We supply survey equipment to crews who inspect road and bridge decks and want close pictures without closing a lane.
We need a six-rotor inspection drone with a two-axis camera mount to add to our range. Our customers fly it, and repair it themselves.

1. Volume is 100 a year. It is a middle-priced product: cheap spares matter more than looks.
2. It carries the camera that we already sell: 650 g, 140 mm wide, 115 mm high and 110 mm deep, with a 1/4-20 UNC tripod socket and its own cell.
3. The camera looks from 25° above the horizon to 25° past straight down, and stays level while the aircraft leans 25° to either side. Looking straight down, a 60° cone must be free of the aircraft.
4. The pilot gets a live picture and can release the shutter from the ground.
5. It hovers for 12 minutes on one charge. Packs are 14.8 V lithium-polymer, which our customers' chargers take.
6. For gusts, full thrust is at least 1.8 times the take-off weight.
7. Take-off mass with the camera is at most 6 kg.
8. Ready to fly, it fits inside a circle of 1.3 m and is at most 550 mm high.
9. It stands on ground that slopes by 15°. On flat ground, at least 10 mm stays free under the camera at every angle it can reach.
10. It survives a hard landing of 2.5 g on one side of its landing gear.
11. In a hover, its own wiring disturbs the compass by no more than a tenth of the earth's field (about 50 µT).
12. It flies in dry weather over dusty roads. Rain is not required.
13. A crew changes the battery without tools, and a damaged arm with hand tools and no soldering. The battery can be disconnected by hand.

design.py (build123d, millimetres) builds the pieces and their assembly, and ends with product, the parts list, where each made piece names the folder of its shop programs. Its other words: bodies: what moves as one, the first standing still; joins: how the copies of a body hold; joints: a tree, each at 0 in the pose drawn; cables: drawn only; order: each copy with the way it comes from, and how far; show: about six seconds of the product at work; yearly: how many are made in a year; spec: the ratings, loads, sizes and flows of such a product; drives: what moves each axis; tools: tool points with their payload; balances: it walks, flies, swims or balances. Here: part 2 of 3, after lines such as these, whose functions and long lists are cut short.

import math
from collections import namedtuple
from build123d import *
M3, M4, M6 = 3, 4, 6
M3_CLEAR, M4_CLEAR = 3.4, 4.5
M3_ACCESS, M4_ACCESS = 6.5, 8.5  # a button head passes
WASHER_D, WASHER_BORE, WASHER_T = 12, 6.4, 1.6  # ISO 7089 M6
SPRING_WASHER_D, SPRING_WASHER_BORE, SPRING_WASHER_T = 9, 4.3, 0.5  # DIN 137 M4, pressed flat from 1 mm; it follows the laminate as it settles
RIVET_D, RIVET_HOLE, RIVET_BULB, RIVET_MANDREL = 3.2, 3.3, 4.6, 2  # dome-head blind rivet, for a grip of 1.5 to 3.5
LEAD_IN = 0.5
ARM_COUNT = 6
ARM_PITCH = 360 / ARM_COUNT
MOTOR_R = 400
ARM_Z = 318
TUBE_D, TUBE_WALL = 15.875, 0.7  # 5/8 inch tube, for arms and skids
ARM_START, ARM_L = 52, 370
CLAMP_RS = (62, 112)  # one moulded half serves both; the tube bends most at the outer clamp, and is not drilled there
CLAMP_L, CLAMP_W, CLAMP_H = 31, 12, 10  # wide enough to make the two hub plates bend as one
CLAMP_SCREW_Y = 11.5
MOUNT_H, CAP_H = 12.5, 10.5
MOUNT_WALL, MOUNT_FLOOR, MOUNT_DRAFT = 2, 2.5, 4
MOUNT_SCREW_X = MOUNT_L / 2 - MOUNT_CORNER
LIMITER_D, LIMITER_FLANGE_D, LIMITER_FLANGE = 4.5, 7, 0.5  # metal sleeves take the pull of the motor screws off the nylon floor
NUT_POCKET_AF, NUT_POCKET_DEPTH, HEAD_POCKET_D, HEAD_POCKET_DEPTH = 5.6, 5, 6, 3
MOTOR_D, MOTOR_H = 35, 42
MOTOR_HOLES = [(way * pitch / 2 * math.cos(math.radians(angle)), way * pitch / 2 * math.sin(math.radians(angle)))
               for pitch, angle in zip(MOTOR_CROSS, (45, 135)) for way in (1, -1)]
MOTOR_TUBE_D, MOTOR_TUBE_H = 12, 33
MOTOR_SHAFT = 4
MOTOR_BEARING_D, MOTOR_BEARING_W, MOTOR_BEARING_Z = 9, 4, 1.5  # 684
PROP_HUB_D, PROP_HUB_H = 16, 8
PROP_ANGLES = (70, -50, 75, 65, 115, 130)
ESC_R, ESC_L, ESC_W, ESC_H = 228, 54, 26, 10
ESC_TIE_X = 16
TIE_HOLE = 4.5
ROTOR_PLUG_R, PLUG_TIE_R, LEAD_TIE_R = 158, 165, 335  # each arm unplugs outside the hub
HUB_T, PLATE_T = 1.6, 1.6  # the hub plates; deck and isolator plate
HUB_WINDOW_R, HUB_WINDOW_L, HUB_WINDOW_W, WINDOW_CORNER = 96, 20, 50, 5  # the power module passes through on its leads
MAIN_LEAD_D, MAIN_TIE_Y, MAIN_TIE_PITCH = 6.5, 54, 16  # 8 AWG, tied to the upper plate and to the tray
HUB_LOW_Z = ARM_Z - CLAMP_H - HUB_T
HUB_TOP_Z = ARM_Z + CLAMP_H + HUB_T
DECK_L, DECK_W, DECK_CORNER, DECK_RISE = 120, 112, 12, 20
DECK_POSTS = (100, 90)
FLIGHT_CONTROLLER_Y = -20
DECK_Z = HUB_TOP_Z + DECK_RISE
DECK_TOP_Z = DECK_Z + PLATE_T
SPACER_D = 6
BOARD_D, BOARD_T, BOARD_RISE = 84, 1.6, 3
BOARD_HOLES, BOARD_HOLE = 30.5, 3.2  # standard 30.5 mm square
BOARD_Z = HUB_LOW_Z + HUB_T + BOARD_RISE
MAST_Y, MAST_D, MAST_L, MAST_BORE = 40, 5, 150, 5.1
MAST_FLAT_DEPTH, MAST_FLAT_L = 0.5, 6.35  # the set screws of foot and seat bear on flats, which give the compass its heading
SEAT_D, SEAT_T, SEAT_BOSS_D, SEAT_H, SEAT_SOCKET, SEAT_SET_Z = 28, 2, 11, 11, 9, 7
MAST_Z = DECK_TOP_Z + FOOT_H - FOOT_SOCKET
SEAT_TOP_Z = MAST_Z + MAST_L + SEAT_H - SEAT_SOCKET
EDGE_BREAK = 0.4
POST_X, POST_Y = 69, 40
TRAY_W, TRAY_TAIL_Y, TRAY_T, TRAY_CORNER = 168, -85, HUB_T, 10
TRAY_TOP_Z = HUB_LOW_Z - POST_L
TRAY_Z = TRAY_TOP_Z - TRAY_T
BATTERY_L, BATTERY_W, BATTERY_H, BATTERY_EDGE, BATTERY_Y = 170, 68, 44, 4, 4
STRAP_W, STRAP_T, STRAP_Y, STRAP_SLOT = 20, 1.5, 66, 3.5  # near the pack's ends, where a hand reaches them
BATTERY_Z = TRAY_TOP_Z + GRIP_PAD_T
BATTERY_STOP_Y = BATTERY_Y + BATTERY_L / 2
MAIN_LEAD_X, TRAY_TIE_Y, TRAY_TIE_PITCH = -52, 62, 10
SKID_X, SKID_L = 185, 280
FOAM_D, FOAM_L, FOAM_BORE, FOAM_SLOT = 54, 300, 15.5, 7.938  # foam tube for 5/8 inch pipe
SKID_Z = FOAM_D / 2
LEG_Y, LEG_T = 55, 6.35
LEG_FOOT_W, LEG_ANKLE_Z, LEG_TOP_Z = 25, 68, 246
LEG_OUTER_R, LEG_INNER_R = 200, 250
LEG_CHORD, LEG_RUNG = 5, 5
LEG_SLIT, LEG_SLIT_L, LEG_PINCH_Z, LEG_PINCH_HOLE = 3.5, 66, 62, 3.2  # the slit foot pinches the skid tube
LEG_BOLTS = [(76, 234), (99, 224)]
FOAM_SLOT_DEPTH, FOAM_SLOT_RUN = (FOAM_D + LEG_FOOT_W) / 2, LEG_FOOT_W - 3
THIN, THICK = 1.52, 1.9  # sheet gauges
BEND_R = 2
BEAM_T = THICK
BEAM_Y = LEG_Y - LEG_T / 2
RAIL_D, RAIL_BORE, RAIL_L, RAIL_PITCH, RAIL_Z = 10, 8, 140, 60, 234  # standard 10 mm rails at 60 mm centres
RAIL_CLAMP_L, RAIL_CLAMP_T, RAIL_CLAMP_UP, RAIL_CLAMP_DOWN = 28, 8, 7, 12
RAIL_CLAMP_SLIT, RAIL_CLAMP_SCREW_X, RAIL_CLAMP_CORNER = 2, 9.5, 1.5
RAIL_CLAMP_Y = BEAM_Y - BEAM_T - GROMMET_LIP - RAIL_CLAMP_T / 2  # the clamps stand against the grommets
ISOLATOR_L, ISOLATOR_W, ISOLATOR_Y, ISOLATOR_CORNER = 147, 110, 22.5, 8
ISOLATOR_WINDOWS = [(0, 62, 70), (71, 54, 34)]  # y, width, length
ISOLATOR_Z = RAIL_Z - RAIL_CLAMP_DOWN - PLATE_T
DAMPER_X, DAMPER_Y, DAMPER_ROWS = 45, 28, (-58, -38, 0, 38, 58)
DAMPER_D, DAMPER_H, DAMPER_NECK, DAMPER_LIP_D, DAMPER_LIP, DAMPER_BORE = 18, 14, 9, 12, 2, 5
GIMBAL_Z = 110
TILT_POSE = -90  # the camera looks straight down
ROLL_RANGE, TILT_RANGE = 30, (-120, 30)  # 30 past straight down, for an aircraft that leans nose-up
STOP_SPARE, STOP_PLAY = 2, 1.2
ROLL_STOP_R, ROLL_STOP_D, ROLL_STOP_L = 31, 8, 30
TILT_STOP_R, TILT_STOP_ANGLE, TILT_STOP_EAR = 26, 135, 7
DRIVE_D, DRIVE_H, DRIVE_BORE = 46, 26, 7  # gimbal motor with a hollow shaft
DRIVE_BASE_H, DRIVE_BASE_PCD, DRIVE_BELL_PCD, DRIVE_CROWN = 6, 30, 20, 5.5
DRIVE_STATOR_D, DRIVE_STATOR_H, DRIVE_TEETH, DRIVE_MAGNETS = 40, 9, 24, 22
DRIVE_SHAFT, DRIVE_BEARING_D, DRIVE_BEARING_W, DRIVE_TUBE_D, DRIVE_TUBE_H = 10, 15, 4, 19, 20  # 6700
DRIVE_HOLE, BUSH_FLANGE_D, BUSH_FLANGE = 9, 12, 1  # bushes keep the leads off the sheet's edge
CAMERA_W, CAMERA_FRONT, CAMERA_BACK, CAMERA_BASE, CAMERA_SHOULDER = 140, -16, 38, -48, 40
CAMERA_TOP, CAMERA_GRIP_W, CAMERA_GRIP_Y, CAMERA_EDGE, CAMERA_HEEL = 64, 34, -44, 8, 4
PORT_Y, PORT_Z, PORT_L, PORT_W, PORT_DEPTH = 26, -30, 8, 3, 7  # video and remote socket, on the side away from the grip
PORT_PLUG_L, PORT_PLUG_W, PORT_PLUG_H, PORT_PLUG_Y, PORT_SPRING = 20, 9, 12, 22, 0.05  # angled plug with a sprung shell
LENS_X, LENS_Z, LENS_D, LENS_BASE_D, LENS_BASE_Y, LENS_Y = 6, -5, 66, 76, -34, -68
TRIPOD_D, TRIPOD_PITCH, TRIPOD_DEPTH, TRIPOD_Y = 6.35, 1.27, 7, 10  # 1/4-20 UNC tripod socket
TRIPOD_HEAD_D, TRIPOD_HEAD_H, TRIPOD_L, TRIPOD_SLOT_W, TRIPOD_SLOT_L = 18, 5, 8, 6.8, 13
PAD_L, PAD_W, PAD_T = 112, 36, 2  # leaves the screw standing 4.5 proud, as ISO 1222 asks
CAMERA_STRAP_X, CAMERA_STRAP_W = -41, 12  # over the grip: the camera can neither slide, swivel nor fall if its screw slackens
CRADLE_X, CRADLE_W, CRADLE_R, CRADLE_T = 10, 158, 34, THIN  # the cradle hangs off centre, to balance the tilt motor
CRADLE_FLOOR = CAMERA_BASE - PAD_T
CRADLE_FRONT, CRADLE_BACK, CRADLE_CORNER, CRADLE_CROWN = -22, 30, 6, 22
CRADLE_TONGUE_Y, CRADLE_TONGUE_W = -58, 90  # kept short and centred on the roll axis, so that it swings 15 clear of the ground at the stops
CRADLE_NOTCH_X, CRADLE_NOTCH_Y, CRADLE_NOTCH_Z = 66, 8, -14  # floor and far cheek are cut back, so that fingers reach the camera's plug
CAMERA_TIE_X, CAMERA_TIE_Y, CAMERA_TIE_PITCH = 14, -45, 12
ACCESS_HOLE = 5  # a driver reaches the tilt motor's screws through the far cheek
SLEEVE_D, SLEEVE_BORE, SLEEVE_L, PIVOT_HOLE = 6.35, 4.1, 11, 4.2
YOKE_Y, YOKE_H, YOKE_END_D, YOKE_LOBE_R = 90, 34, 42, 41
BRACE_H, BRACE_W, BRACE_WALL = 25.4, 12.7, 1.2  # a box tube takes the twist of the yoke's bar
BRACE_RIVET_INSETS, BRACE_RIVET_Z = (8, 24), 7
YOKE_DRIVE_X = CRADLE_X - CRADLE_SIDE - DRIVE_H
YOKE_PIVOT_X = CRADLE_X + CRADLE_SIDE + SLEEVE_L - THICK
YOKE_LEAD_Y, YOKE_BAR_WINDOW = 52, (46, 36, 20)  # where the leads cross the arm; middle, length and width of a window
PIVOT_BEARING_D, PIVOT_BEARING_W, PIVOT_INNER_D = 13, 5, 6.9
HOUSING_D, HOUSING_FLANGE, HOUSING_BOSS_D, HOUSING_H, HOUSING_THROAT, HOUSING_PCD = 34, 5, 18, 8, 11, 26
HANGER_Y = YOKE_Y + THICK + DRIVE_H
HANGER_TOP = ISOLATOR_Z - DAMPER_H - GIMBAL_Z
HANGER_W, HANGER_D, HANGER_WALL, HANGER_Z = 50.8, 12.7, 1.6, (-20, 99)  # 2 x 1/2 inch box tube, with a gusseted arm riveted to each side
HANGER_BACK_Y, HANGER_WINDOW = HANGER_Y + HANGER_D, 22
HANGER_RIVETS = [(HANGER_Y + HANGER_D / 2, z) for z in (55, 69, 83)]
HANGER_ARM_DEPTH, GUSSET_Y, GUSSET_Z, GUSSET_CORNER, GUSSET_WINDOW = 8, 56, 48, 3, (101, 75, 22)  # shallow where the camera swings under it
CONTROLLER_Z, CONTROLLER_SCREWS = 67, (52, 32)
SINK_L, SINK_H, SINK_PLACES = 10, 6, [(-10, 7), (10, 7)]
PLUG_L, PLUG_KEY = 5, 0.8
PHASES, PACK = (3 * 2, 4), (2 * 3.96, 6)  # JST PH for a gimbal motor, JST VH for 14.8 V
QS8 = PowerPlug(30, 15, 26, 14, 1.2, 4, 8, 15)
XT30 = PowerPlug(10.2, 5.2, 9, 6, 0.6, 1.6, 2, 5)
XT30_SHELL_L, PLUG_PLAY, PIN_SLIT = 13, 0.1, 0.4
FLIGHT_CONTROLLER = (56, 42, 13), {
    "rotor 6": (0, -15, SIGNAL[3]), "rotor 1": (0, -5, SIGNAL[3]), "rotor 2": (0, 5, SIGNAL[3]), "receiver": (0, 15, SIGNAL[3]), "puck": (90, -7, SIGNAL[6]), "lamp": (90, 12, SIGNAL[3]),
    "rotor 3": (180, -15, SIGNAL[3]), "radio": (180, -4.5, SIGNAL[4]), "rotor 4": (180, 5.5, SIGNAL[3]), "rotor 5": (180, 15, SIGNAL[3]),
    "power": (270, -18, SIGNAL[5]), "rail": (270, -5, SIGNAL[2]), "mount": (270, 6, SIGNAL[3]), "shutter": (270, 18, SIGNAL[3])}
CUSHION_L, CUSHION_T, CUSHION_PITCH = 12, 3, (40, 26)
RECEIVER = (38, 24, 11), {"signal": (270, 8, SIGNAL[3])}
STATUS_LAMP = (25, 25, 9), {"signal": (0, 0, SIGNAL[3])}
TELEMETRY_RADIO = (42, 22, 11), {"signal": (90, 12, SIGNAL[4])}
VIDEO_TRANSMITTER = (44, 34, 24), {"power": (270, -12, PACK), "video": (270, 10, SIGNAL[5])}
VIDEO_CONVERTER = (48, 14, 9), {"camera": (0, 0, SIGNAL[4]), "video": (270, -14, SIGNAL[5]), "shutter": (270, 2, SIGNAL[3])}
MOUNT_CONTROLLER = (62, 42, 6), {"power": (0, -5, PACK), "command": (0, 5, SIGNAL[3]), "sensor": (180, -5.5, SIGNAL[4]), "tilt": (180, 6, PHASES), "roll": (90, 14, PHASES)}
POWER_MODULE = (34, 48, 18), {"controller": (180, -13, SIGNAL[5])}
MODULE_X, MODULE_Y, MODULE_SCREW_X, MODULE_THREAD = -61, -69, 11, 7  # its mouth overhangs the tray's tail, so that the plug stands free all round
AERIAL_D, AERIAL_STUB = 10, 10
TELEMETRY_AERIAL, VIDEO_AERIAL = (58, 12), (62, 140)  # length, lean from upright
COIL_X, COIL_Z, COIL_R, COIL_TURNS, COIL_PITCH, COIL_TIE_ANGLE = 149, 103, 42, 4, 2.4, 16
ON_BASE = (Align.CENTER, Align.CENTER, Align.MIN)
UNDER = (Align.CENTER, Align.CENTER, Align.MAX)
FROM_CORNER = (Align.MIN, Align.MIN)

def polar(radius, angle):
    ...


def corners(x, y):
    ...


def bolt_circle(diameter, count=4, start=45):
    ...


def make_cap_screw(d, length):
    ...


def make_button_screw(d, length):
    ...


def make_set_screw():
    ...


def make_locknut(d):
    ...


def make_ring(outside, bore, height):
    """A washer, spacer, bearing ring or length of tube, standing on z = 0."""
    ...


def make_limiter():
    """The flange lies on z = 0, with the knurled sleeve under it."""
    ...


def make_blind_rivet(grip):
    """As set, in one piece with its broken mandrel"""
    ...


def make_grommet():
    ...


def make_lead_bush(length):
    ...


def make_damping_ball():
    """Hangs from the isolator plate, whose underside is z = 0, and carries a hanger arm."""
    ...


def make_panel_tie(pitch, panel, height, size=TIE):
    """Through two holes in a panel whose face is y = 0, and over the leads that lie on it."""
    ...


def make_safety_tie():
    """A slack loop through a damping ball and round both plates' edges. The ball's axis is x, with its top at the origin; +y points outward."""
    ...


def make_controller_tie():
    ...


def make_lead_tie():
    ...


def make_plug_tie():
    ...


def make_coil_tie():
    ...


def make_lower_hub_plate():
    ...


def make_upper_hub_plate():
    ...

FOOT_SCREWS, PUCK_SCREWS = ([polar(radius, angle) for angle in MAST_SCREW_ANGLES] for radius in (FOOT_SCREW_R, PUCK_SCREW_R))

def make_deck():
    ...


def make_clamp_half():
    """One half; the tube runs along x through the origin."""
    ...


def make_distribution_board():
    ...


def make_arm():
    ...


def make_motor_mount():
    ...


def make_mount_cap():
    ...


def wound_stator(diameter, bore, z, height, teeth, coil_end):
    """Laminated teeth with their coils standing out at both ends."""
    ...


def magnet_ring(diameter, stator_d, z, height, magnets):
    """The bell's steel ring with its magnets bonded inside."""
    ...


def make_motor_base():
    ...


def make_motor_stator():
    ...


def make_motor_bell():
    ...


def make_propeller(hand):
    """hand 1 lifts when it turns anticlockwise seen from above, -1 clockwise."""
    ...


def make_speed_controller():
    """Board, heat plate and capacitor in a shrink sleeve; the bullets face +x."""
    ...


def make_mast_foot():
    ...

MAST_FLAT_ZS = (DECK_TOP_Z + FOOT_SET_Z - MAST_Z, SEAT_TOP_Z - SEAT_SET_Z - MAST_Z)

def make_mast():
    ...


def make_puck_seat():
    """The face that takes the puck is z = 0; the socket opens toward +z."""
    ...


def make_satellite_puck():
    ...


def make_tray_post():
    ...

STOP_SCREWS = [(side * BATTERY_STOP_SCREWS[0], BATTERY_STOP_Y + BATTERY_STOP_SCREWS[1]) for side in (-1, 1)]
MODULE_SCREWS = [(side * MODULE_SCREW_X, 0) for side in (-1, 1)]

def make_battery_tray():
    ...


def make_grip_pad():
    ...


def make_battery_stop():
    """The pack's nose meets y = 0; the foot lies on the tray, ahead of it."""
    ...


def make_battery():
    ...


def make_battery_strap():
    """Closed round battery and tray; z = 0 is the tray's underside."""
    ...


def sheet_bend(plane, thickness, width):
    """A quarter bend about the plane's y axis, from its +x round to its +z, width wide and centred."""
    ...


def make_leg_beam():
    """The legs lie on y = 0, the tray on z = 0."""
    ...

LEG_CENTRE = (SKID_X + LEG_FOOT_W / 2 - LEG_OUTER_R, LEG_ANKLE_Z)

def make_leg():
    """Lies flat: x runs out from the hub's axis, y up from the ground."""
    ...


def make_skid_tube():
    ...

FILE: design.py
def make_foam_sleeve():
    """Along x, with a slot from the top for each leg's foot."""
    with BuildPart() as sleeve:
        with BuildSketch(Plane.YZ):
            Circle(FOAM_D / 2)
            Circle(FOAM_BORE / 2, mode=Mode.SUBTRACT)
        extrude(amount=FOAM_L / 2, both=True)
        with BuildSketch(Plane.XY.offset(FOAM_D / 2)):
            with GridLocations(2 * LEG_Y, 0, 2, 1):
                SlotCenterToCenter(FOAM_SLOT_RUN, FOAM_SLOT, rotation=90)
        extrude(amount=-FOAM_SLOT_DEPTH, mode=Mode.SUBTRACT)
    return sleeve.part


# ---------------------------------------------------------------- camera mount

def make_rail_clamp():
    """Lies flat, with the rail along z; the slit opens to +x and the screws come from -y."""
    with BuildPart() as clamp:
        with BuildSketch():
            with Locations((0, (RAIL_CLAMP_UP - RAIL_CLAMP_DOWN) / 2)):
                RectangleRounded(RAIL_CLAMP_L, RAIL_CLAMP_UP + RAIL_CLAMP_DOWN, RAIL_CLAMP_CORNER)
            Circle(RAIL_D / 2, mode=Mode.SUBTRACT)
            Rectangle(RAIL_CLAMP_L, RAIL_CLAMP_SLIT, align=(Align.MIN, Align.CENTER), mode=Mode.SUBTRACT)
        extrude(amount=RAIL_CLAMP_T / 2, both=True)
        with BuildSketch(Plane.XZ):
            with GridLocations(2 * RAIL_CLAMP_SCREW_X, 0, 2, 1):
                Circle(M3_CLEAR / 2)
        extrude(amount=RAIL_CLAMP_DOWN, mode=Mode.SUBTRACT)
        with BuildSketch(Plane.XZ):
            with GridLocations(2 * RAIL_CLAMP_SCREW_X, 0, 2, 1):
                Circle(M3 / 2)
        extrude(amount=-RAIL_CLAMP_UP, mode=Mode.SUBTRACT)
    return clamp.part


RAIL_CLAMP_SCREWS = [(x + side * RAIL_CLAMP_SCREW_X, y) for x, y in corners(RAIL_PITCH / 2, RAIL_CLAMP_Y) for side in (-1, 1)]
DAMPERS = [(side * DAMPER_X, DAMPER_Y + y) for y in DAMPER_ROWS for side in (-1, 1)]


def make_isolator_plate():
    with BuildPart() as plate:
        with BuildSketch():
            with Locations((0, ISOLATOR_Y)):
                RectangleRounded(ISOLATOR_W, ISOLATOR_L, ISOLATOR_CORNER)
            for y, width, length in ISOLATOR_WINDOWS:
                with Locations((0, y)):
                    RectangleRounded(width, length, WINDOW_CORNER, mode=Mode.SUBTRACT)
        extrude(amount=PLATE_T)
        with Locations(RAIL_CLAMP_SCREWS):
            Hole(M3_CLEAR / 2)
        with Locations(DAMPERS):
            Hole(DAMPER_NECK / 2)
    return plate.part


def drive_holes(pitch_circle):
    """The way for the leads and four screws of a gimbal motor."""
    with BuildSketch() as holes:
        Circle(DRIVE_HOLE / 2)
        with Locations(bolt_circle(pitch_circle)):
            Circle(M3_CLEAR / 2)
    return holes.sketch


def stop_slot(radius, pin, first, last):
    """The arc in which a stop pin runs, a little further than the controller's range."""
    with BuildSketch() as slot:
        with BuildLine(mode=Mode.PRIVATE) as path:
            CenterArc((0, 0), radius, first - STOP_SPARE, last - first + 2 * STOP_SPARE)
        SlotArc(path.wire(), pin + STOP_PLAY)
    return slot.sketch


def wall_holes(*sets):
    """The holes of one wall of a box tube, from pairs of a diameter and its places."""
    with BuildSketch() as holes:
        for d, places in sets:
            with Locations(places):
                Circle(d / 2)
    return holes.sketch


def box_section(width, height, wall):
    with BuildSketch() as section:
        Rectangle(width, height)
        Rectangle(width - 2 * wall, height - 2 * wall, mode=Mode.SUBTRACT)
    return section.sketch


# Each screw's head lies inside the tube, and passes through a larger hole in the other wall
CONTROLLER_PLACES = [(x, CONTROLLER_Z + z) for z, x in corners(CONTROLLER_SCREWS[0] / 2, CONTROLLER_SCREWS[1] / 2)]
HANGER_THROUGH = [(DRIVE_HOLE, [(0, 0)]), (HANGER_WINDOW, [(0, CONTROLLER_Z)])]
HANGER_FRONT = [(M3_CLEAR, bolt_circle(DRIVE_BASE_PCD)), (M4_CLEAR, [(0, ROLL_STOP_R)]), (M3_ACCESS, CONTROLLER_PLACES)]
HANGER_BACK = [(M3_ACCESS, bolt_circle(DRIVE_BASE_PCD)), (M4_ACCESS, [(0, ROLL_STOP_R)]), (M3_CLEAR, CONTROLLER_PLACES)]


def make_hanger():
    """The post that carries the roll motor on its front and the controller on its back. The origin is where the axes cross."""
    bottom, top = HANGER_Z
    with BuildPart() as hanger:
        with BuildSketch(Plane.XY.offset(bottom)):
            with Locations((0, HANGER_Y + HANGER_D / 2)):
                add(box_section(HANGER_W, HANGER_D, HANGER_WALL))
        extrude(amount=top - bottom)
        for y, holes in ((HANGER_Y, HANGER_FRONT), (HANGER_BACK_Y - HANGER_WALL, HANGER_BACK)):
            with BuildSketch(Plane.XZ.offset(-y)):
                add(wall_holes(*holes, *HANGER_THROUGH))
            extrude(amount=-HANGER_WALL, mode=Mode.SUBTRACT)
        with BuildSketch(Plane.YZ):
            add(wall_holes((RIVET_HOLE, HANGER_RIVETS)))
        extrude(amount=HANGER_W, both=True, mode=Mode.SUBTRACT)
    return hanger.part


def make_left_hanger_arm():
    """Its shelf hangs on five damping balls; its upright web deepens to a gusset at the hanger."""
    bend_x, bend_z, edge = HANGER_W / 2 + THIN + BEND_R, HANGER_TOP - THIN - BEND_R, ISOLATOR_W / 2
    front, shoulder, back = DAMPERS[0][1] - edge + DAMPER_X, DAMPERS[-1][1] + edge - DAMPER_X, HANGER_BACK_Y
    under = HANGER_TOP - HANGER_ARM_DEPTH
    with BuildPart() as arm:
        with BuildSketch(Plane.XY.offset(HANGER_TOP)) as shelf:
            Polygon((bend_x, front), (edge, front), (edge, shoulder), (bend_x + HANGER_ARM_DEPTH, back), (bend_x, back), align=None)
            fillet([v for v in shelf.vertices() if v.X > bend_x + 1], ISOLATOR_CORNER)
            with Locations([(x, y) for x, y in DAMPERS if x > 0]):
                Circle(DAMPER_NECK / 2, mode=Mode.SUBTRACT)
            with Locations(max(RAIL_CLAMP_SCREWS)):  # a driver reaches the rail clamp
                Circle(ACCESS_HOLE / 2, mode=Mode.SUBTRACT)
        extrude(amount=-THIN)
        add(sheet_bend(Plane((bend_x, (front + back) / 2, bend_z), x_dir=(-1, 0, 0), z_dir=(0, 0, 1)), THIN, back - front))
        with BuildSketch(Plane.YZ.offset(HANGER_W / 2)) as web:
            Polygon((front, bend_z), (front, under), (GUSSET_Y, under), (HANGER_Y, GUSSET_Z), (back, GUSSET_Z), (back, bend_z), align=None)
            fillet([v for v in web.vertices() if v.Y < bend_z - 1], GUSSET_CORNER)
            with Locations(GUSSET_WINDOW[:2]):
                Circle(GUSSET_WINDOW[2] / 2, mode=Mode.SUBTRACT)
            with Locations(HANGER_RIVETS):
                Circle(RIVET_HOLE / 2, mode=Mode.SUBTRACT)
        extrude(amount=THIN)
    return arm.part


def make_right_hanger_arm():
    with BuildPart() as arm:
        add(make_left_hanger_arm())
        mirror(about=Plane.YZ, mode=Mode.REPLACE)
    return arm.part


def yoke_arm():
    with BuildSketch() as arm:
        Rectangle(YOKE_Y - BEND_R, YOKE_H, align=(Align.MIN, Align.CENTER))
        Circle(YOKE_END_D / 2)
    return arm.sketch


HOUSING_SCREWS = bolt_circle(HOUSING_PCD, 3, 60)
BRACE_ENDS = (YOKE_DRIVE_X + BEND_R, YOKE_PIVOT_X - BEND_R)
BRACE_RIVETS = [(end + way * inset, side * BRACE_RIVET_Z) for end, way in zip(BRACE_ENDS, (1, -1)) for inset in BRACE_RIVET_INSETS for side in (-1, 1)]
BRACE_BACK = [(DRIVE_HOLE, [(0, 0)]), (M3_CLEAR, bolt_circle(DRIVE_BELL_PCD)), (RIVET_HOLE, BRACE_RIVETS)]
BRACE_FRONT = [(DRIVE_HOLE, [(0, 0)]), (M3_ACCESS, bolt_circle(DRIVE_BELL_PCD))]


def make_yoke():
    """Turns with the roll motor's bell. The origin is where the axes cross."""
    (left, right), bend_y = BRACE_ENDS, YOKE_Y - BEND_R
    with BuildPart() as yoke:
        with BuildSketch(Plane.XZ.offset(-YOKE_Y)):
            with Locations((left, 0)):
                Rectangle(right - left, YOKE_H, align=(Align.MIN, Align.CENTER))
            with BuildLine():
                CenterArc((0, 0), YOKE_LOBE_R, 0, 180)
                Line((-YOKE_LOBE_R, 0), (YOKE_LOBE_R, 0))
            make_face()
            with GridLocations(2 * YOKE_BAR_WINDOW[0], 0, 2, 1):
                SlotOverall(*YOKE_BAR_WINDOW[1:], mode=Mode.SUBTRACT)
            add(drive_holes(DRIVE_BELL_PCD), mode=Mode.SUBTRACT)
            add(stop_slot(ROLL_STOP_R, ROLL_STOP_D, 90 - ROLL_RANGE, 90 + ROLL_RANGE), mode=Mode.SUBTRACT)
            with Locations(BRACE_RIVETS):
                Circle(RIVET_HOLE / 2, mode=Mode.SUBTRACT)
        extrude(amount=-THICK)
        add(sheet_bend(Plane((right, bend_y, 0), x_dir=(1, 0, 0), z_dir=(0, 1, 0)), THICK, YOKE_H))
        add(sheet_bend(Plane((left, bend_y, 0), x_dir=(-1, 0, 0), z_dir=(0, 1, 0)), THICK, YOKE_H))
        with BuildSketch(Plane.YZ.offset(YOKE_DRIVE_X)):
            add(yoke_arm())
            add(drive_holes(DRIVE_BASE_PCD), mode=Mode.SUBTRACT)
            with Locations((YOKE_LEAD_Y, 0)):
                Circle(DRIVE_HOLE / 2, mode=Mode.SUBTRACT)
        extrude(amount=-THICK)
        with BuildSketch(Plane.YZ.offset(YOKE_PIVOT_X)):
            add(yoke_arm())
            SlotCenterPoint(polar(TILT_STOP_R / 2, TILT_STOP_ANGLE), polar(TILT_STOP_R, TILT_STOP_ANGLE), 2 * TILT_STOP_EAR)
            Circle(HOUSING_THROAT / 2, mode=Mode.SUBTRACT)
            with Locations(HOUSING_SCREWS):
                Circle(M3_CLEAR / 2, mode=Mode.SUBTRACT)
            with Locations(polar(TILT_STOP_R, TILT_STOP_ANGLE)):
                Circle(M4_CLEAR / 2, mode=Mode.SUBTRACT)
        extrude(amount=THICK)
    return yoke.part


def make_yoke_brace():
    """Its back, y = 0, lies on the yoke's bar; the roll motor's screws go in through its front."""
    left, right = BRACE_ENDS
    with BuildPart() as brace:
        with BuildSketch(Plane.YZ.offset(left)):
            with Locations((-BRACE_W / 2, 0)):
                add(box_section(BRACE_W, BRACE_H, BRACE_WALL))
        extrude(amount=right - left)
        for y, holes in ((0, BRACE_BACK), (BRACE_W - BRACE_WALL, BRACE_FRONT)):
            with BuildSketch(Plane.XZ.offset(y)):
                add(wall_holes(*holes))
            extrude(amount=BRACE_WALL, mode=Mode.SUBTRACT)
    return brace.part


def make_cradle():
    """Drawn with the camera level; the tilt axis is x."""
    bend_x, foot = CRADLE_W / 2 - BEND_R, CRADLE_FLOOR + BEND_R
    knee = (CRADLE_FRONT, foot + 2 * CRADLE_CORNER)
    lean = math.degrees(math.atan2(knee[1], knee[0]) - math.acos(CRADLE_R / math.hypot(*knee)))
    with BuildPart() as cradle:
        with BuildSketch(Plane.XY.offset(CRADLE_FLOOR)) as floor:
            Polygon((-bend_x, CRADLE_BACK), (-bend_x, CRADLE_FRONT), *[(side * CRADLE_TONGUE_W / 2 - CRADLE_X, CRADLE_TONGUE_Y) for side in (-1, 1)],
                    (bend_x, CRADLE_FRONT), (bend_x, CRADLE_NOTCH_Y), (CRADLE_NOTCH_X, CRADLE_BACK), align=None)
            fillet([v for v in floor.vertices() if abs(v.X) < bend_x - 1], CRADLE_CORNER)
            with Locations((LENS_X, TRIPOD_Y)):
                SlotOverall(TRIPOD_SLOT_L, TRIPOD_SLOT_W, rotation=90, mode=Mode.SUBTRACT)
            with Locations((CAMERA_STRAP_X, CAMERA_GRIP_Y - STRAP_SLOT / 2)):
                SlotCenterToCenter(CAMERA_STRAP_W, STRAP_SLOT, mode=Mode.SUBTRACT)
            with Locations([(CAMERA_TIE_X, CAMERA_TIE_Y + side * CAMERA_TIE_PITCH / 2) for side in (-1, 1)]):
                Circle(TIE_HOLE / 2, mode=Mode.SUBTRACT)
        extrude(amount=-CRADLE_T)
        for side, back in ((-1, CRADLE_BACK), (1, CRADLE_NOTCH_Y)):
            add(sheet_bend(Plane((side * bend_x, (back + CRADLE_FRONT) / 2, foot), x_dir=(side, 0, 0), z_dir=(0, 0, -1)), CRADLE_T, back - CRADLE_FRONT))
        with BuildSketch(Plane.YZ.offset(-CRADLE_W / 2)) as cheek:
            with Locations((CRADLE_FRONT, foot)):
                Rectangle(CRADLE_BACK - CRADLE_FRONT, CRADLE_CROWN - foot, align=FROM_CORNER)
            fillet(cheek.vertices().group_by(Axis.Y)[-1], CRADLE_CROWN)
            add(drive_holes(DRIVE_BELL_PCD), mode=Mode.SUBTRACT)
        extrude(amount=-CRADLE_T)
        with BuildSketch(Plane.YZ.offset(CRADLE_W / 2)) as far_cheek:
            with BuildLine():
                Polyline(polar(CRADLE_R, lean), knee, (CRADLE_FRONT, foot), (CRADLE_NOTCH_Y, foot), (CRADLE_NOTCH_Y, CRADLE_NOTCH_Z), (CRADLE_R, 0))
                ThreePointArc((CRADLE_R, 0), (0, CRADLE_R), polar(CRADLE_R, lean))
            make_face()
            fillet([v for v in far_cheek.vertices() if v.X > 0 and v.Y > foot + 1], CRADLE_CORNER)
            Circle(PIVOT_HOLE / 2, mode=Mode.SUBTRACT)
            with Locations(bolt_circle(DRIVE_BELL_PCD)):
                Circle(ACCESS_HOLE / 2, mode=Mode.SUBTRACT)
            add(stop_slot(TILT_STOP_R, M4, *[TILT_STOP_ANGLE + limit for limit in TILT_RANGE]), mode=Mode.SUBTRACT)
        extrude(amount=CRADLE_T)
    return cradle.part


def make_camera_strap():
    """Closed round the camera's grip and the cradle's floor, in the plane x = 0."""
    under = CRADLE_FLOOR - CRADLE_T
    with BuildSketch() as load:
        Polygon((CAMERA_GRIP_Y, under), (CAMERA_BACK, under), (CAMERA_BACK, CAMERA_SHOULDER), (CAMERA_FRONT, CAMERA_SHOULDER), (CAMERA_GRIP_Y, CAMERA_SHOULDER - CAMERA_EDGE), align=None)
        fillet([v for v in load.vertices() if v.X > CAMERA_GRIP_Y + 1 or v.Y > 0], CAMERA_EDGE - 2)
    with BuildPart() as strap:
        with BuildSketch(Plane.YZ):
            add(load.sketch)
            offset(amount=STRAP_T)
            add(load.sketch, mode=Mode.SUBTRACT)
        extrude(amount=CAMERA_STRAP_W / 2, both=True)
    return strap.part


def make_camera_pad():
    with BuildPart() as pad:
        with BuildSketch():
            RectangleRounded(PAD_L, PAD_W, WINDOW_CORNER)
            SlotOverall(TRIPOD_SLOT_L, TRIPOD_SLOT_W, rotation=90, mode=Mode.SUBTRACT)
        extrude(amount=PAD_T)
    return pad.part


def make_pivot_housing():
    """The flange lies on the yoke at z = 0, and the yoke shuts the bearing in."""
    with BuildPart() as housing:
        Cylinder(HOUSING_D / 2, HOUSING_FLANGE, align=ON_BASE)
        Cylinder(HOUSING_BOSS_D / 2, HOUSING_H, align=ON_BASE)
        Hole(HOUSING_THROAT / 2)
        Cylinder(PIVOT_BEARING_D / 2, PIVOT_BEARING_W, align=ON_BASE, mode=Mode.SUBTRACT)  # H7 seat of a 624 bearing
        ends = housing.edges().filter_by(GeomType.CIRCLE).group_by(Axis.Z)
        chamfer(ends[0] + ends[-1].sort_by(SortBy.RADIUS)[-1:], EDGE_BREAK)
        with Locations(HOUSING_SCREWS):
            Hole(M3 / 2)
    return housing.part


def make_pivot_sleeve():
    with BuildPart() as sleeve:
        Cylinder(SLEEVE_D / 2, SLEEVE_L, align=ON_BASE)
        Hole(SLEEVE_BORE / 2)
    return sleeve.part


def make_drive_base():
    with BuildPart() as base:
        Cylinder(DRIVE_D / 2, DRIVE_BASE_H, align=ON_BASE)
        chamfer(base.edges().sort_by(Axis.Z)[0], 1)
        Cylinder(DRIVE_TUBE_D / 2, DRIVE_TUBE_H, align=ON_BASE)
        with Locations((DRIVE_D / 2, 0, DRIVE_BASE_H / 2)):
            Box(PLUG_L, *PHASES)
        with Locations(bolt_circle(DRIVE_BASE_PCD)):
            Hole(M3 / 2)
        Hole(DRIVE_BEARING_D / 2 - 1)
        Cylinder(DRIVE_BEARING_D / 2, DRIVE_BEARING_W + 1, align=ON_BASE, mode=Mode.SUBTRACT)
        with Locations((0, 0, DRIVE_TUBE_H)):
            Cylinder(DRIVE_BEARING_D / 2, DRIVE_BEARING_W, align=UNDER, mode=Mode.SUBTRACT)
    return base.part


def make_drive_stator():
    return wound_stator(DRIVE_STATOR_D, DRIVE_TUBE_D, DRIVE_BASE_H + 2.5, DRIVE_STATOR_H, DRIVE_TEETH, 2)


def make_drive_bell():
    crown, skirt = DRIVE_H - DRIVE_CROWN, DRIVE_BASE_H + 0.5
    with BuildPart() as bell:
        with Locations((0, 0, crown)):
            Cylinder(DRIVE_D / 2, DRIVE_CROWN, align=ON_BASE)
        chamfer(bell.edges().sort_by(Axis.Z)[-1], 2)
        with Locations(bolt_circle(DRIVE_BELL_PCD)):
            Hole(M3 / 2)
        add(magnet_ring(DRIVE_D, DRIVE_STATOR_D, skirt, crown - skirt, DRIVE_MAGNETS))
        with Locations((0, 0, 0.3)):
            Cylinder(DRIVE_SHAFT / 2, crown, align=ON_BASE)
            Cylinder(DRIVE_SHAFT / 2 + 1, 0.6, align=ON_BASE)  # clip
        with Locations((0, 0, DRIVE_TUBE_H + 0.1)):
            Cylinder(DRIVE_SHAFT / 2 + 0.7, 1, align=ON_BASE)
        Hole(DRIVE_BORE / 2)
    return bell.part


def make_camera():
    """A reflex camera with a short lens, drawn level and looking toward -y; its centre of mass is near the origin."""
    depth, height = CAMERA_BACK - CAMERA_FRONT, CAMERA_SHOULDER - CAMERA_BASE
    with BuildPart() as grip:
        with Locations((-CAMERA_W / 2, CAMERA_GRIP_Y, CAMERA_BASE)):
            Box(CAMERA_GRIP_W, CAMERA_BACK - CAMERA_GRIP_Y - CAMERA_EDGE, height - CAMERA_EDGE, align=(Align.MIN,) * 3)
        fillet(grip.edges().filter_by(Axis.Z), CAMERA_GRIP_W / 2 - 3)
        fillet(grip.edges().group_by(Axis.Z)[-1], CAMERA_EDGE)
    with BuildPart() as prism:
        for z, width, front, back in ((LENS_Z + LENS_BASE_D / 2 - 12, 78, LENS_BASE_Y - 6, CAMERA_BACK - 2), (CAMERA_SHOULDER + 6, 70, LENS_BASE_Y - 12, CAMERA_BACK - 2), (CAMERA_TOP, 36, CAMERA_FRONT, CAMERA_BACK - 6)):
            with BuildSketch(Plane.XY.offset(z)):
                with Locations((LENS_X, (front + back) / 2)):
                    RectangleRounded(width, back - front, CAMERA_EDGE)
        loft(ruled=True)
    with BuildPart() as camera:
        with Locations((0, CAMERA_FRONT + depth / 2, CAMERA_BASE)):
            Box(CAMERA_W, depth, height, align=ON_BASE)
        fillet(camera.edges().filter_by(Axis.Z) + camera.edges().group_by(Axis.Z)[-1], CAMERA_EDGE)
        add(grip.part)
        add(prism.part)
        with Locations((0, CAMERA_BACK, CAMERA_BASE)):
            Box(CAMERA_W, CAMERA_HEEL * math.sqrt(2), CAMERA_HEEL * math.sqrt(2), rotation=(45, 0, 0), mode=Mode.SUBTRACT)  # bevelled heel
        for diameter, front in ((LENS_BASE_D, LENS_BASE_Y), (LENS_D - 4, LENS_Y)):  # mirror box and lens barrel
            with BuildSketch(Plane.XZ.offset(-front)):
                with Locations((LENS_X, LENS_Z)):
                    Circle(diameter / 2)
            extrude(amount=front - CAMERA_FRONT)
        with Locations(Plane.XZ * Pos(LENS_X, LENS_Z, -LENS_Y - 4)):
            Cylinder(LENS_D / 2, 14, align=UNDER)  # focusing ring
            Cone(LENS_D / 2 - 14, LENS_D / 2 - 5, 4, align=ON_BASE, mode=Mode.SUBTRACT)  # down to the front glass
        with Locations((LENS_X, CAMERA_BACK - 2, CAMERA_SHOULDER + 9)):
            Box(30, 12, 18)  # eyepiece
        with Locations((LENS_X, CAMERA_BACK - 20, CAMERA_TOP)):
            Box(20, 20, 5)  # flash shoe
        with Locations((CAMERA_W / 2 - 17, CAMERA_BACK - 22, CAMERA_SHOULDER)):
            Cylinder(10, 8, align=ON_BASE)  # mode dial
        with Locations((CAMERA_GRIP_W / 2 - CAMERA_W / 2 - 1, CAMERA_GRIP_Y + 15, CAMERA_SHOULDER - CAMERA_EDGE)):
            Cylinder(5, 3, align=ON_BASE)  # shutter button
        with Locations((-CAMERA_W / 2 + 24, CAMERA_BACK - 26, CAMERA_SHOULDER)):
            Box(28, 24, 1.6, mode=Mode.SUBTRACT)  # top display
        with Locations((LENS_X + 4, CAMERA_BACK, LENS_Z - 4)):
            Box(70, 1.6, 52, mode=Mode.SUBTRACT)  # screen
        with Locations((LENS_X, TRIPOD_Y, CAMERA_BASE)):
            Cylinder(TRIPOD_D / 2, TRIPOD_DEPTH, align=ON_BASE, mode=Mode.SUBTRACT)
        with Locations((CAMERA_W / 2, PORT_Y, PORT_Z)):
            Box(2 * PORT_DEPTH, PORT_L, PORT_W, mode=Mode.SUBTRACT)
    return camera.part


def make_camera_plug():
    """Its nose points to -x, and its lead leaves toward -y. The origin is the socket's mouth."""
    with BuildPart() as plug:
        with Locations((PORT_PLUG_H / 2, PORT_PLUG_Y - PORT_Y)):
            Box(PORT_PLUG_H, PORT_PLUG_L, PORT_PLUG_W)
        fillet(plug.edges().group_by(Axis.X)[-1], 2)
        Box(PORT_DEPTH - LEAD_IN, PORT_L, PORT_W + PORT_SPRING, align=(Align.MAX, Align.CENTER, Align.CENTER))
        chamfer(plug.edges().group_by(Axis.X)[0], LEAD_IN)
    return plug.part


def make_camera_screw():
    with BuildPart() as screw:
        Cylinder(TRIPOD_HEAD_D / 2, TRIPOD_HEAD_H, align=ON_BASE)
        chamfer(screw.edges().sort_by(Axis.Z)[-1], 1)
        Cylinder(TRIPOD_D / 2, TRIPOD_L, align=UNDER)
        with PolarLocations(TRIPOD_HEAD_D / 2, 16):
            Hole(0.8)  # flutes for the fingers
    return screw.part


# ---------------------------------------------------------------- electronics

def plug_place(unit, name):
    """Where a plug leaves its case, with x pointing out."""
    (length, width, height), plugs = unit
    side, along, _ = plugs[name]
    return Rot(0, 0, side) * Pos((width if side % 180 else length) / 2, along, height / 2)


def make_plug(width, height):
    """Half of it sits in its socket; a rib on top is its key."""
    with BuildPart() as plug:
        Box(2 * PLUG_L, width, height)
        with Locations((0, width / 4, height / 2)):
            Box(2 * PLUG_L, PLUG_KEY, PLUG_KEY, align=ON_BASE)
    return plug.part


def cased_unit(unit):
    """A case with a seam round it, and the plugs that sit in its sockets."""
    (length, width, height), plugs = unit
    with BuildPart() as case:
        Box(length, width, height, align=ON_BASE)
        fillet(case.edges().filter_by(Axis.Z), 2)
        fillet(case.edges().group_by(Axis.Z)[-1], 0.8)
        with BuildSketch(Plane.XY.offset(height / 8)):
            Rectangle(length + 1, width + 1)
            RectangleRounded(length - 0.6, width - 0.6, 1.7, mode=Mode.SUBTRACT)
        extrude(amount=0.3, mode=Mode.SUBTRACT)
        for name, (_, _, size) in plugs.items():
            add(plug_place(unit, name) * make_plug(*size))
    return case.part


def make_video_transmitter():
    length, width, height = VIDEO_TRANSMITTER[0]
    with BuildPart() as transmitter:
        add(cased_unit(VIDEO_TRANSMITTER))
        with Locations((0, 0, height)):
            with GridLocations(5, 0, 7, 1):
                Box(2.5, width, 8, mode=Mode.SUBTRACT)  # between the cooling fins
    return transmitter.part


def make_mount_controller():
    """An open board with its processor, two motor drivers, capacitors and plugs."""
    (length, width, _), plugs = MOUNT_CONTROLLER
    with BuildPart() as controller:
        with BuildSketch():
            RectangleRounded(length, width, 3)
            with GridLocations(*CONTROLLER_SCREWS, 2, 2):
                Circle(BOARD_HOLE / 2, mode=Mode.SUBTRACT)
        extrude(amount=BOARD_T)
        with Locations([(x, y, BOARD_T) for x, y in [*SINK_PLACES, (2, -9)]]):
            Box(SINK_L, SINK_L, 1, align=ON_BASE)
        with Locations((14, -9, BOARD_T), (0, 16, BOARD_T)):
            Cylinder(3.2, 8, align=ON_BASE)
        for name, (_, _, size) in plugs.items():
            add(plug_place(MOUNT_CONTROLLER, name) * make_plug(*size))
    return controller.part


def make_driver_heat_sink():
    with BuildPart() as sink:
        Box(SINK_L, SINK_L, SINK_H, align=ON_BASE)
        with Locations((0, 0, SINK_H)):
            with GridLocations(SINK_L / 4, 0, 3, 1):
                Box(SINK_L / 8, SINK_L, 1.5 * SINK_H, mode=Mode.SUBTRACT)
    return sink.part


def keyed_outline(plug, inset):
    """Two bevelled corners key it."""
    with BuildSketch() as outline:
        Rectangle(plug.width - 2 * inset, plug.height - 2 * inset)
        chamfer(outline.vertices().group_by(Axis.X)[0], plug.key - inset)
    return outline.sketch


def pin_well(plug):
    """The room round the slit pins of a plug's male half, whose mouth is z = 0."""
    with BuildPart() as well:
        extrude(keyed_outline(plug, plug.shroud), amount=-plug.nose - LEAD_IN)
        with Locations([(side * plug.pitch / 2, 0, -2 * LEAD_IN) for side in (-1, 1)]):
            Cylinder(plug.pin / 2, plug.nose, align=UNDER, mode=Mode.SUBTRACT)
            Box(PIN_SLIT, plug.pin, 0.7 * plug.nose, align=UNDER)
    return well.part


def female_half(plug):
    """The nose points to -z. It sits on the live side, so that nothing live lies bare."""
    with BuildPart() as half:
        extrude(keyed_outline(plug, 0), amount=plug.grip)
        extrude(keyed_outline(plug, plug.shroud + PLUG_PLAY), amount=-plug.nose)
        chamfer(half.edges().group_by(Axis.Z)[0], plug.shroud / 2)
        with GridLocations(plug.pitch, 0, 2, 1):
            Cylinder(plug.pin / 2, plug.nose, align=UNDER, mode=Mode.SUBTRACT)
        with Locations([(0, side * plug.height / 2, k * plug.grip / 5) for side in (-1, 1) for k in (2, 3, 4)]):
            Box(plug.width, plug.shroud, plug.grip / 10, mode=Mode.SUBTRACT)  # ribs for the fingers
    return half.part


def make_rotor_plug():
    with BuildPart() as plug:
        extrude(keyed_outline(XT30, 0), amount=-XT30_SHELL_L)
        add(pin_well(XT30), mode=Mode.SUBTRACT)
    return plug.part


MODULE_MOUTH = Pos(0, -POWER_MODULE[0][1] / 2, POWER_MODULE[0][2] / 2) * Rot(90, 0, 0)


def make_power_module():
    """With the shrouded pins of a QS8 in its -y end, and two threaded inserts underneath."""
    with BuildPart() as module:
        add(cased_unit(POWER_MODULE))
        add(MODULE_MOUTH * pin_well(QS8), mode=Mode.SUBTRACT)
        with Locations(MODULE_SCREWS):
            Cylinder(M3 / 2, MODULE_THREAD, align=ON_BASE, mode=Mode.SUBTRACT)
    return module.part


def make_aerial(length, lean):
    """A rubber aerial with a knuckle; its SMA stub points along -x and ends at the origin."""
    with BuildPart() as aerial:
        with BuildSketch(Plane.YZ):
            Circle(AERIAL_D / 2 - 1)
        extrude(amount=AERIAL_STUB)
        with Locations(Pos(AERIAL_STUB, 0, 0) * Rot(0, lean, 0)):
            Box(AERIAL_D + 0.6, AERIAL_D + 0.6, AERIAL_D + 0.6)
            Cone(AERIAL_D / 2, AERIAL_D / 2 - 1.5, length, align=ON_BASE)
    return aerial.part


def make_controller_cushion():
    with BuildPart() as cushion:
        with BuildSketch():
            RectangleRounded(CUSHION_L, CUSHION_L, 1)
        extrude(amount=CUSHION_T)
    return cushion.part


# ---------------------------------------------------------------- places

FLIP = Rot(180, 0, 0)
TO_RIGHT, TO_LEFT = Location(Plane.YZ), Location(Plane.YZ) * FLIP  # z turned to +x and -x; x lies along +y
TO_TAIL, TO_NOSE = Rot(90, 0, 0), Rot(-90, 0, 0)
ARMS = [Pos(0, 0, ARM_Z) * Rot(0, 0, k * ARM_PITCH) for k in range(ARM_COUNT)]
MOUNTS = [arm * Pos(MOTOR_R, 0, 0) for arm in ARMS]
MOTORS = [mount * Pos(0, 0, MOUNT_H) for mount in MOUNTS]
PROPS = [motor * Pos(0, 0, MOTOR_H) * Rot(0, 0, angle - k * ARM_PITCH) for k, (motor, angle) in enumerate(zip(MOTORS, PROP_ANGLES))]
HUB_SCREWS = [arm * Pos(r, side * CLAMP_SCREW_Y, 0) for arm in ARMS for r in CLAMP_RS for side in (-1, 1)]
CROSS_BOLTS = [arm * Pos(CLAMP_RS[0], 0, 0) for arm in ARMS]
ROTOR_PLUGS = [arm * Pos(ROTOR_PLUG_R, 0, (TUBE_D + XT30.height) / 2) * TO_LEFT for arm in ARMS]

MOUNT_SCREWS = [mount * Pos(x, y, 0) for mount in MOUNTS for x, y in corners(MOUNT_SCREW_X, CLAMP_SCREW_Y)]
BOARD_SCREWS = corners(BOARD_HOLES / 2, BOARD_HOLES / 2)
DECK_SCREWS = corners(DECK_POSTS[0] / 2, DECK_POSTS[1] / 2)
BEAMS = [Rot(0, 0, turn) * Pos(0, -BEAM_Y, TRAY_Z) for turn in (0, 180)]
LEGS = [Pos(0, y, 0) * Rot(0, 0, 90 - 90 * side) * TO_TAIL for side, y in corners(1, LEG_Y)]
LEG_SCREWS = [Pos(side * x, y, z) * (TO_NOSE if y > 0 else TO_TAIL) for side, y in corners(1, LEG_Y) for x, z in LEG_BOLTS]
SKIDS = [Pos(side * SKID_X, 0, SKID_Z) * Rot(0, 0, 90) for side in (-1, 1)]
ISOLATOR = Pos(0, 0, ISOLATOR_Z) * Rot(0, 0, 180)
GIMBAL = Pos(0, 0, GIMBAL_Z) * Rot(0, 0, 180)
CRADLE = GIMBAL * Pos(CRADLE_X, 0, 0) * Rot(-TILT_POSE, 0, 0)
DRIVES = [GIMBAL * Pos(0, HANGER_Y, 0) * TO_TAIL * Rot(0, 0, -90), GIMBAL * Pos(YOKE_DRIVE_X, 0, 0) * TO_RIGHT]
DRIVE_SEATS = list(zip(DRIVES, (HANGER_WALL, THICK)))
PIVOT = GIMBAL * Pos(YOKE_PIVOT_X + THICK, 0, 0) * TO_RIGHT
ROLL_STOP = GIMBAL * Pos(0, HANGER_Y, ROLL_STOP_R) * TO_TAIL
TILT_STOP = PIVOT * Pos(*polar(TILT_STOP_R, TILT_STOP_ANGLE))
SAFETY_TIES = [ISOLATOR * Pos(x, y, PLATE_T + DAMPER_LIP) * Rot(0, 0, -90 if x > 0 else 90) * Rot(0, 90, 0) for x, y in DAMPERS[:2] + DAMPERS[-2:]]
CAMERA_PORT = CRADLE * Pos(CAMERA_W / 2, PORT_Y, PORT_Z)
HANGER_RIVET_PLACES = [GIMBAL * Pos(side * (HANGER_W / 2 + THIN), y, z) * way for side, way in ((1, TO_RIGHT), (-1, TO_LEFT)) for y, z in HANGER_RIVETS]
BRACE_RIVET_PLACES = [GIMBAL * Pos(x, YOKE_Y + THICK, z) * TO_NOSE for x, z in BRACE_RIVETS]
SET_SCREWS = [Pos(0, MAST_Y - MAST_D / 2 + MAST_FLAT_DEPTH - M3, MAST_Z + z) * TO_TAIL for z in MAST_FLAT_ZS]
FLIGHT_CONTROLLER_AT = Pos(0, FLIGHT_CONTROLLER_Y, DECK_TOP_Z + CUSHION_T)
RECEIVER_AT = Pos(37, 24, DECK_TOP_Z)
STATUS_LAMP_AT = Pos(-35, 24, DECK_TOP_Z)
TELEMETRY_RADIO_AT = Rot(0, 0, 150) * Pos(95, 0, HUB_TOP_Z)
VIDEO_TRANSMITTER_AT = Pos(62, -68, TRAY_TOP_Z)
VIDEO_CONVERTER_AT = Pos(92, -LEG_Y - LEG_T / 2, 210) * TO_TAIL
POWER_MODULE_AT = Pos(MODULE_X, MODULE_Y, TRAY_TOP_Z)
BATTERY_PLUG_AT = POWER_MODULE_AT * MODULE_MOUTH
MOUNT_CONTROLLER_AT = Pos(0, -HANGER_BACK_Y - BOARD_RISE, GIMBAL_Z + CONTROLLER_Z) * TO_TAIL * Rot(0, 0, 90)
CONTROLLER_HOLES = [MOUNT_CONTROLLER_AT * Pos(x, y) for x, y in corners(CONTROLLER_SCREWS[0] / 2, CONTROLLER_SCREWS[1] / 2)]
MOUNT_SENSOR_AT = CRADLE * Pos(-12, -20, CRADLE_FLOOR - CRADLE_T) * FLIP


def aerial_place(place, unit):
    return place * Pos(unit[0][0] / 2, 0, unit[0][2] / 2 + 0.5)


if __name__ == "__main__":
    button_m3x6, button_m3x8, button_m3x10, button_m3x12, button_m3x30 = (make_button_screw(M3, length) for length in (6, 8, 10, 12, 30))
    cap_m3x20, cap_m3x30 = make_cap_screw(M3, 20), make_cap_screw(M3, 30)
    button_m4x10, cap_m4x12, cap_m4x16 = make_button_screw(M4, 10), make_cap_screw(M4, 12), make_cap_screw(M4, 16)
    nut_m3, nut_m4, nut_m6 = make_locknut(M3), make_locknut(M4), make_locknut(M6)
    arm, clamp_half, motor_mount, mount_cap, limiter = make_arm(), make_clamp_half(), make_motor_mount(), make_mount_cap(), make_limiter()
    rotor_plug, rotor_socket, plug_tie, safety_tie = make_rotor_plug(), female_half(XT30), make_plug_tie(), make_safety_tie()
    set_screw, grip_pad, hanger_rivet, brace_rivet = make_set_screw(), make_grip_pad(), make_blind_rivet(THIN + HANGER_WALL), make_blind_rivet(THICK + BRACE_WALL)
    motor_base, motor_stator, motor_bell = make_motor_base(), make_motor_stator(), make_motor_bell()
    motor_bearing, washer = make_ring(MOTOR_BEARING_D, MOTOR_SHAFT + 0.06, MOTOR_BEARING_W), make_ring(WASHER_D, WASHER_BORE, WASHER_T)
    clockwise, anticlockwise = make_propeller(-1), make_propeller(1)
    speed_controller, controller_tie, lead_tie = make_speed_controller(), make_controller_tie(), make_lead_tie()
    board_spacer, deck_spacer = make_ring(SPACER_D, BOARD_HOLE, BOARD_RISE), make_ring(SPACER_D, M3, DECK_RISE)
    spring_washer = make_ring(SPRING_WASHER_D, SPRING_WASHER_BORE, SPRING_WASHER_T)
    tray_post, leg_beam, leg, skid_tube, foam_sleeve = make_tray_post(), make_leg_beam(), make_leg(), make_skid_tube(), make_foam_sleeve()
    strap, cushion, grommet, rail = make_battery_strap(), make_controller_cushion(), make_grommet(), make_ring(RAIL_D, RAIL_BORE, RAIL_L)
    rail_clamp, damping_ball, heat_sink = make_rail_clamp(), make_damping_ball(), make_driver_heat_sink()
    drive_base, drive_stator, drive_bell = make_drive_base(), make_drive_stator(), make_drive_bell()
    drive_bearing, lead_bush = make_ring(DRIVE_BEARING_D, DRIVE_SHAFT + 0.06, DRIVE_BEARING_W), make_lead_bush(THICK)
    assembly = Compound(children=[
        Pos(0, 0, HUB_LOW_Z) * make_lower_hub_plate(),  # Lower hub plate-1
        Pos(0, 0, HUB_TOP_Z - HUB_T) * make_upper_hub_plate(),  # Upper hub plate-1
        *[place * Pos(CLAMP_RS[0], 0, 0) * half * clamp_half for half in (FLIP, Pos()) for place in ARMS],  # Inner clamp
        *[place * Pos(CLAMP_RS[1], 0, 0) * half * clamp_half for half in (FLIP, Pos()) for place in ARMS],  # Outer clamp
        *[place * FLIP * Pos(0, 0, CLAMP_H + HUB_T) * button_m3x30 for place in HUB_SCREWS + CROSS_BOLTS],  # Hub screw
        *[place * Pos(0, 0, CLAMP_H + HUB_T) * nut_m3 for place in HUB_SCREWS + CROSS_BOLTS],  # Hub nut
        Pos(0, MAIN_TIE_Y, HUB_TOP_Z) * TO_TAIL * make_panel_tie(MAIN_TIE_PITCH, HUB_T, MAIN_LEAD_D + 0.4),  # Hub tie-1
        Pos(0, 0, BOARD_Z) * make_distribution_board(),  # Distribution board-1
        *[Pos(x, y, BOARD_Z - BOARD_RISE) * board_spacer for x, y in BOARD_SCREWS],  # Board spacer
        *[Pos(x, y, HUB_LOW_Z) * FLIP * button_m3x12 for x, y in BOARD_SCREWS],  # Board screw
        *[Pos(x, y, BOARD_Z + BOARD_T) * nut_m3 for x, y in BOARD_SCREWS],  # Board nut
        *[place * Pos(ARM_START, 0, 0) * arm for place in ARMS],  # Arm
        *[place * motor_mount for place in MOUNTS],  # Motor mount
        *[place * FLIP * mount_cap for place in MOUNTS],  # Mount cap
        *[place * Pos(0, 0, MOUNT_H - HEAD_POCKET_DEPTH) * cap_m3x20 for place in MOUNT_SCREWS],  # Mount screw
        *[place * FLIP * Pos(0, 0, CAP_H - NUT_POCKET_DEPTH) * nut_m3 for place in MOUNT_SCREWS],  # Mount nut
        *[place * motor_base for place in MOTORS],  # Motor base
        *[place * motor_stator for place in MOTORS],  # Motor stator
        *[place * Pos(0, 0, z) * motor_bearing for place in MOTORS for z in (MOTOR_BEARING_Z, MOTOR_TUBE_H - MOTOR_BEARING_W)],  # Motor bearing
        *[place * motor_bell for place in MOTORS],  # Motor bell
        *[place * Pos(x, y, -MOUNT_FLOOR) * FLIP * limiter for place in MOTORS for x, y in MOTOR_HOLES],  # Compression limiter
        *[place * Pos(x, y, -MOUNT_FLOOR - LIMITER_FLANGE) * FLIP * button_m3x8 for place in MOTORS for x, y in MOTOR_HOLES],  # Motor screw
        *[place * clockwise for place in PROPS[::2]],  # Clockwise propeller
        *[place * anticlockwise for place in PROPS[1::2]],  # Anticlockwise propeller
        *[place * Pos(0, 0, PROP_HUB_H) * washer for place in PROPS],  # Propeller washer
        *[place * Pos(0, 0, PROP_HUB_H + WASHER_T) * nut_m6 for place in PROPS],  # Propeller nut
        *[place * Pos(ESC_R, 0, TUBE_D / 2) * speed_controller for place in ARMS],  # Speed controller
        *[place * Pos(ESC_R + side * ESC_TIE_X, 0, 0) * TO_RIGHT * controller_tie for place in ARMS for side in (-1, 1)],  # Controller tie
        *[place * Pos(LEAD_TIE_R, 0, 0) * TO_RIGHT * lead_tie for place in ARMS],  # Lead tie
        *[place * rotor_plug for place in ROTOR_PLUGS],  # Rotor plug
        *[place * rotor_socket for place in ROTOR_PLUGS],  # Rotor socket
        *[place * Pos(PLUG_TIE_R, 0, 0) * TO_RIGHT * plug_tie for place in ARMS],  # Plug tie
        *[FLIGHT_CONTROLLER_AT * Pos(x, y, -CUSHION_T) * cushion for x, y in corners(CUSHION_PITCH[0] / 2, CUSHION_PITCH[1] / 2)],  # Controller cushion
        FLIGHT_CONTROLLER_AT * cased_unit(FLIGHT_CONTROLLER),  # Flight controller-1
        TELEMETRY_RADIO_AT * cased_unit(TELEMETRY_RADIO),  # Telemetry radio-1
        aerial_place(TELEMETRY_RADIO_AT, TELEMETRY_RADIO) * make_aerial(*TELEMETRY_AERIAL),  # Telemetry aerial-1
        *[Pos(x, y, HUB_TOP_Z) * deck_spacer for x, y in DECK_SCREWS],  # Deck spacer
        *[Pos(x, y, z) * way * button_m3x8 for z, way in ((HUB_TOP_Z - HUB_T, FLIP), (DECK_TOP_Z, Pos())) for x, y in DECK_SCREWS],  # Deck screw
        Pos(0, 0, DECK_Z) * make_deck(),  # Deck-1
        RECEIVER_AT * cased_unit(RECEIVER),  # Receiver-1
        STATUS_LAMP_AT * cased_unit(STATUS_LAMP),  # Status lamp-1
        Pos(0, MAST_Y, DECK_TOP_Z) * make_mast_foot(),  # Mast foot-1
        *[Pos(x, MAST_Y + y, DECK_Z) * FLIP * button_m3x6 for x, y in FOOT_SCREWS],  # Foot screw
        *[place * set_screw for place in SET_SCREWS],  # Mast set screw
        Pos(0, MAST_Y, MAST_Z) * make_mast(),  # Mast-1
        Pos(0, MAST_Y, SEAT_TOP_Z) * FLIP * make_puck_seat(),  # Puck seat-1
        Pos(0, MAST_Y, SEAT_TOP_Z) * make_satellite_puck(),  # Satellite puck-1
        *[Pos(x, MAST_Y + y, SEAT_TOP_Z - SEAT_T) * FLIP * button_m3x6 for x, y in PUCK_SCREWS],  # Puck screw
        *[Pos(x, y, TRAY_TOP_Z) * tray_post for x, y in corners(POST_X, POST_Y)],  # Tray post
        *[Pos(x, y, HUB_LOW_Z + HUB_T) * spring_washer for x, y in corners(POST_X, POST_Y)],  # Post spring washer
        *[Pos(x, y, HUB_LOW_Z + HUB_T + SPRING_WASHER_T) * button_m4x10 for x, y in corners(POST_X, POST_Y)],  # Upper post screw
        *[Pos(x, y, TRAY_Z - BEAM_T) * FLIP * cap_m4x12 for x, y in corners(POST_X, POST_Y)],  # Lower post screw
        Pos(0, 0, TRAY_Z) * make_battery_tray(),  # Battery tray-1
        *[Pos(0, side * STRAP_Y, TRAY_TOP_Z) * grip_pad for side in (-1, 1)],  # Grip pad
        Pos(0, BATTERY_STOP_Y, TRAY_TOP_Z) * make_battery_stop(),  # Battery stop-1
        *[Pos(x, y, TRAY_TOP_Z + THIN) * button_m3x10 for x, y in STOP_SCREWS],  # Battery stop screw
        *[Pos(x, y, TRAY_Z) * FLIP * nut_m3 for x, y in STOP_SCREWS],  # Battery stop nut
        Pos(0, BATTERY_Y, BATTERY_Z) * make_battery(),  # Battery-1
        *[Pos(0, side * STRAP_Y, TRAY_Z) * strap for side in (-1, 1)],  # Battery strap
        POWER_MODULE_AT * make_power_module(),  # Power module-1
        *[POWER_MODULE_AT * Pos(x, y, -TRAY_T) * FLIP * button_m3x8 for x, y in MODULE_SCREWS],  # Module screw
        BATTERY_PLUG_AT * female_half(QS8),  # Battery plug-1
        Pos(MAIN_LEAD_X, TRAY_TIE_Y, TRAY_TOP_Z) * TO_TAIL * make_panel_tie(TRAY_TIE_PITCH, TRAY_T, 2 * MAIN_LEAD_D + 0.4),  # Tray tie-1
        VIDEO_TRANSMITTER_AT * make_video_transmitter(),  # Video transmitter-1
        aerial_place(VIDEO_TRANSMITTER_AT, VIDEO_TRANSMITTER) * make_aerial(*VIDEO_AERIAL),  # Video aerial-1
        VIDEO_CONVERTER_AT * cased_unit(VIDEO_CONVERTER),  # Video converter-1
        *[place * leg_beam for place in BEAMS],  # Leg beam
        *[place * leg for place in LEGS],  # Leg
        *[place * Pos(0, 0, LEG_T / 2) * cap_m4x16 for place in LEG_SCREWS],  # Leg screw
        *[place * FLIP * Pos(0, 0, LEG_T / 2 + BEAM_T) * nut_m4 for place in LEG_SCREWS],  # Leg nut
        *[place * Pos(SKID_X + LEG_FOOT_W / 2, LEG_PINCH_Z, 0) * TO_RIGHT * cap_m3x30 for place in LEGS],  # Pinch screw
        *[place * Pos(SKID_X - LEG_FOOT_W / 2, LEG_PINCH_Z, 0) * TO_LEFT * nut_m3 for place in LEGS],  # Pinch nut
        *[place * skid_tube for place in SKIDS],  # Skid tube
        SKIDS[0] * foam_sleeve,  # Orange foam sleeve-1
        SKIDS[1] * foam_sleeve,  # Green foam sleeve-1
        LEGS[1] * Location(LEG_CENTRE, COIL_TIE_ANGLE) * Pos(LEG_OUTER_R - LEG_CHORD / 2, 0, -LEG_T / 2) * TO_TAIL * make_coil_tie(),  # Coil tie-1
        *[place * Pos(side * RAIL_PITCH / 2, 0, RAIL_Z - TRAY_Z) * TO_TAIL * grommet for place in BEAMS for side in (-1, 1)],  # Grommet
        *[Pos(side * RAIL_PITCH / 2, RAIL_L / 2, RAIL_Z) * TO_TAIL * rail for side in (-1, 1)],  # Payload rail
        *[Pos(x, y, RAIL_Z) * Rot(0, 0, 0 if x > 0 else 180) * TO_TAIL * rail_clamp for x, y in corners(RAIL_PITCH / 2, RAIL_CLAMP_Y)],  # Rail clamp
        *[ISOLATOR * Pos(x, y) * FLIP * cap_m3x20 for x, y in RAIL_CLAMP_SCREWS],  # Rail clamp screw
        ISOLATOR * make_isolator_plate(),  # Isolator plate-1
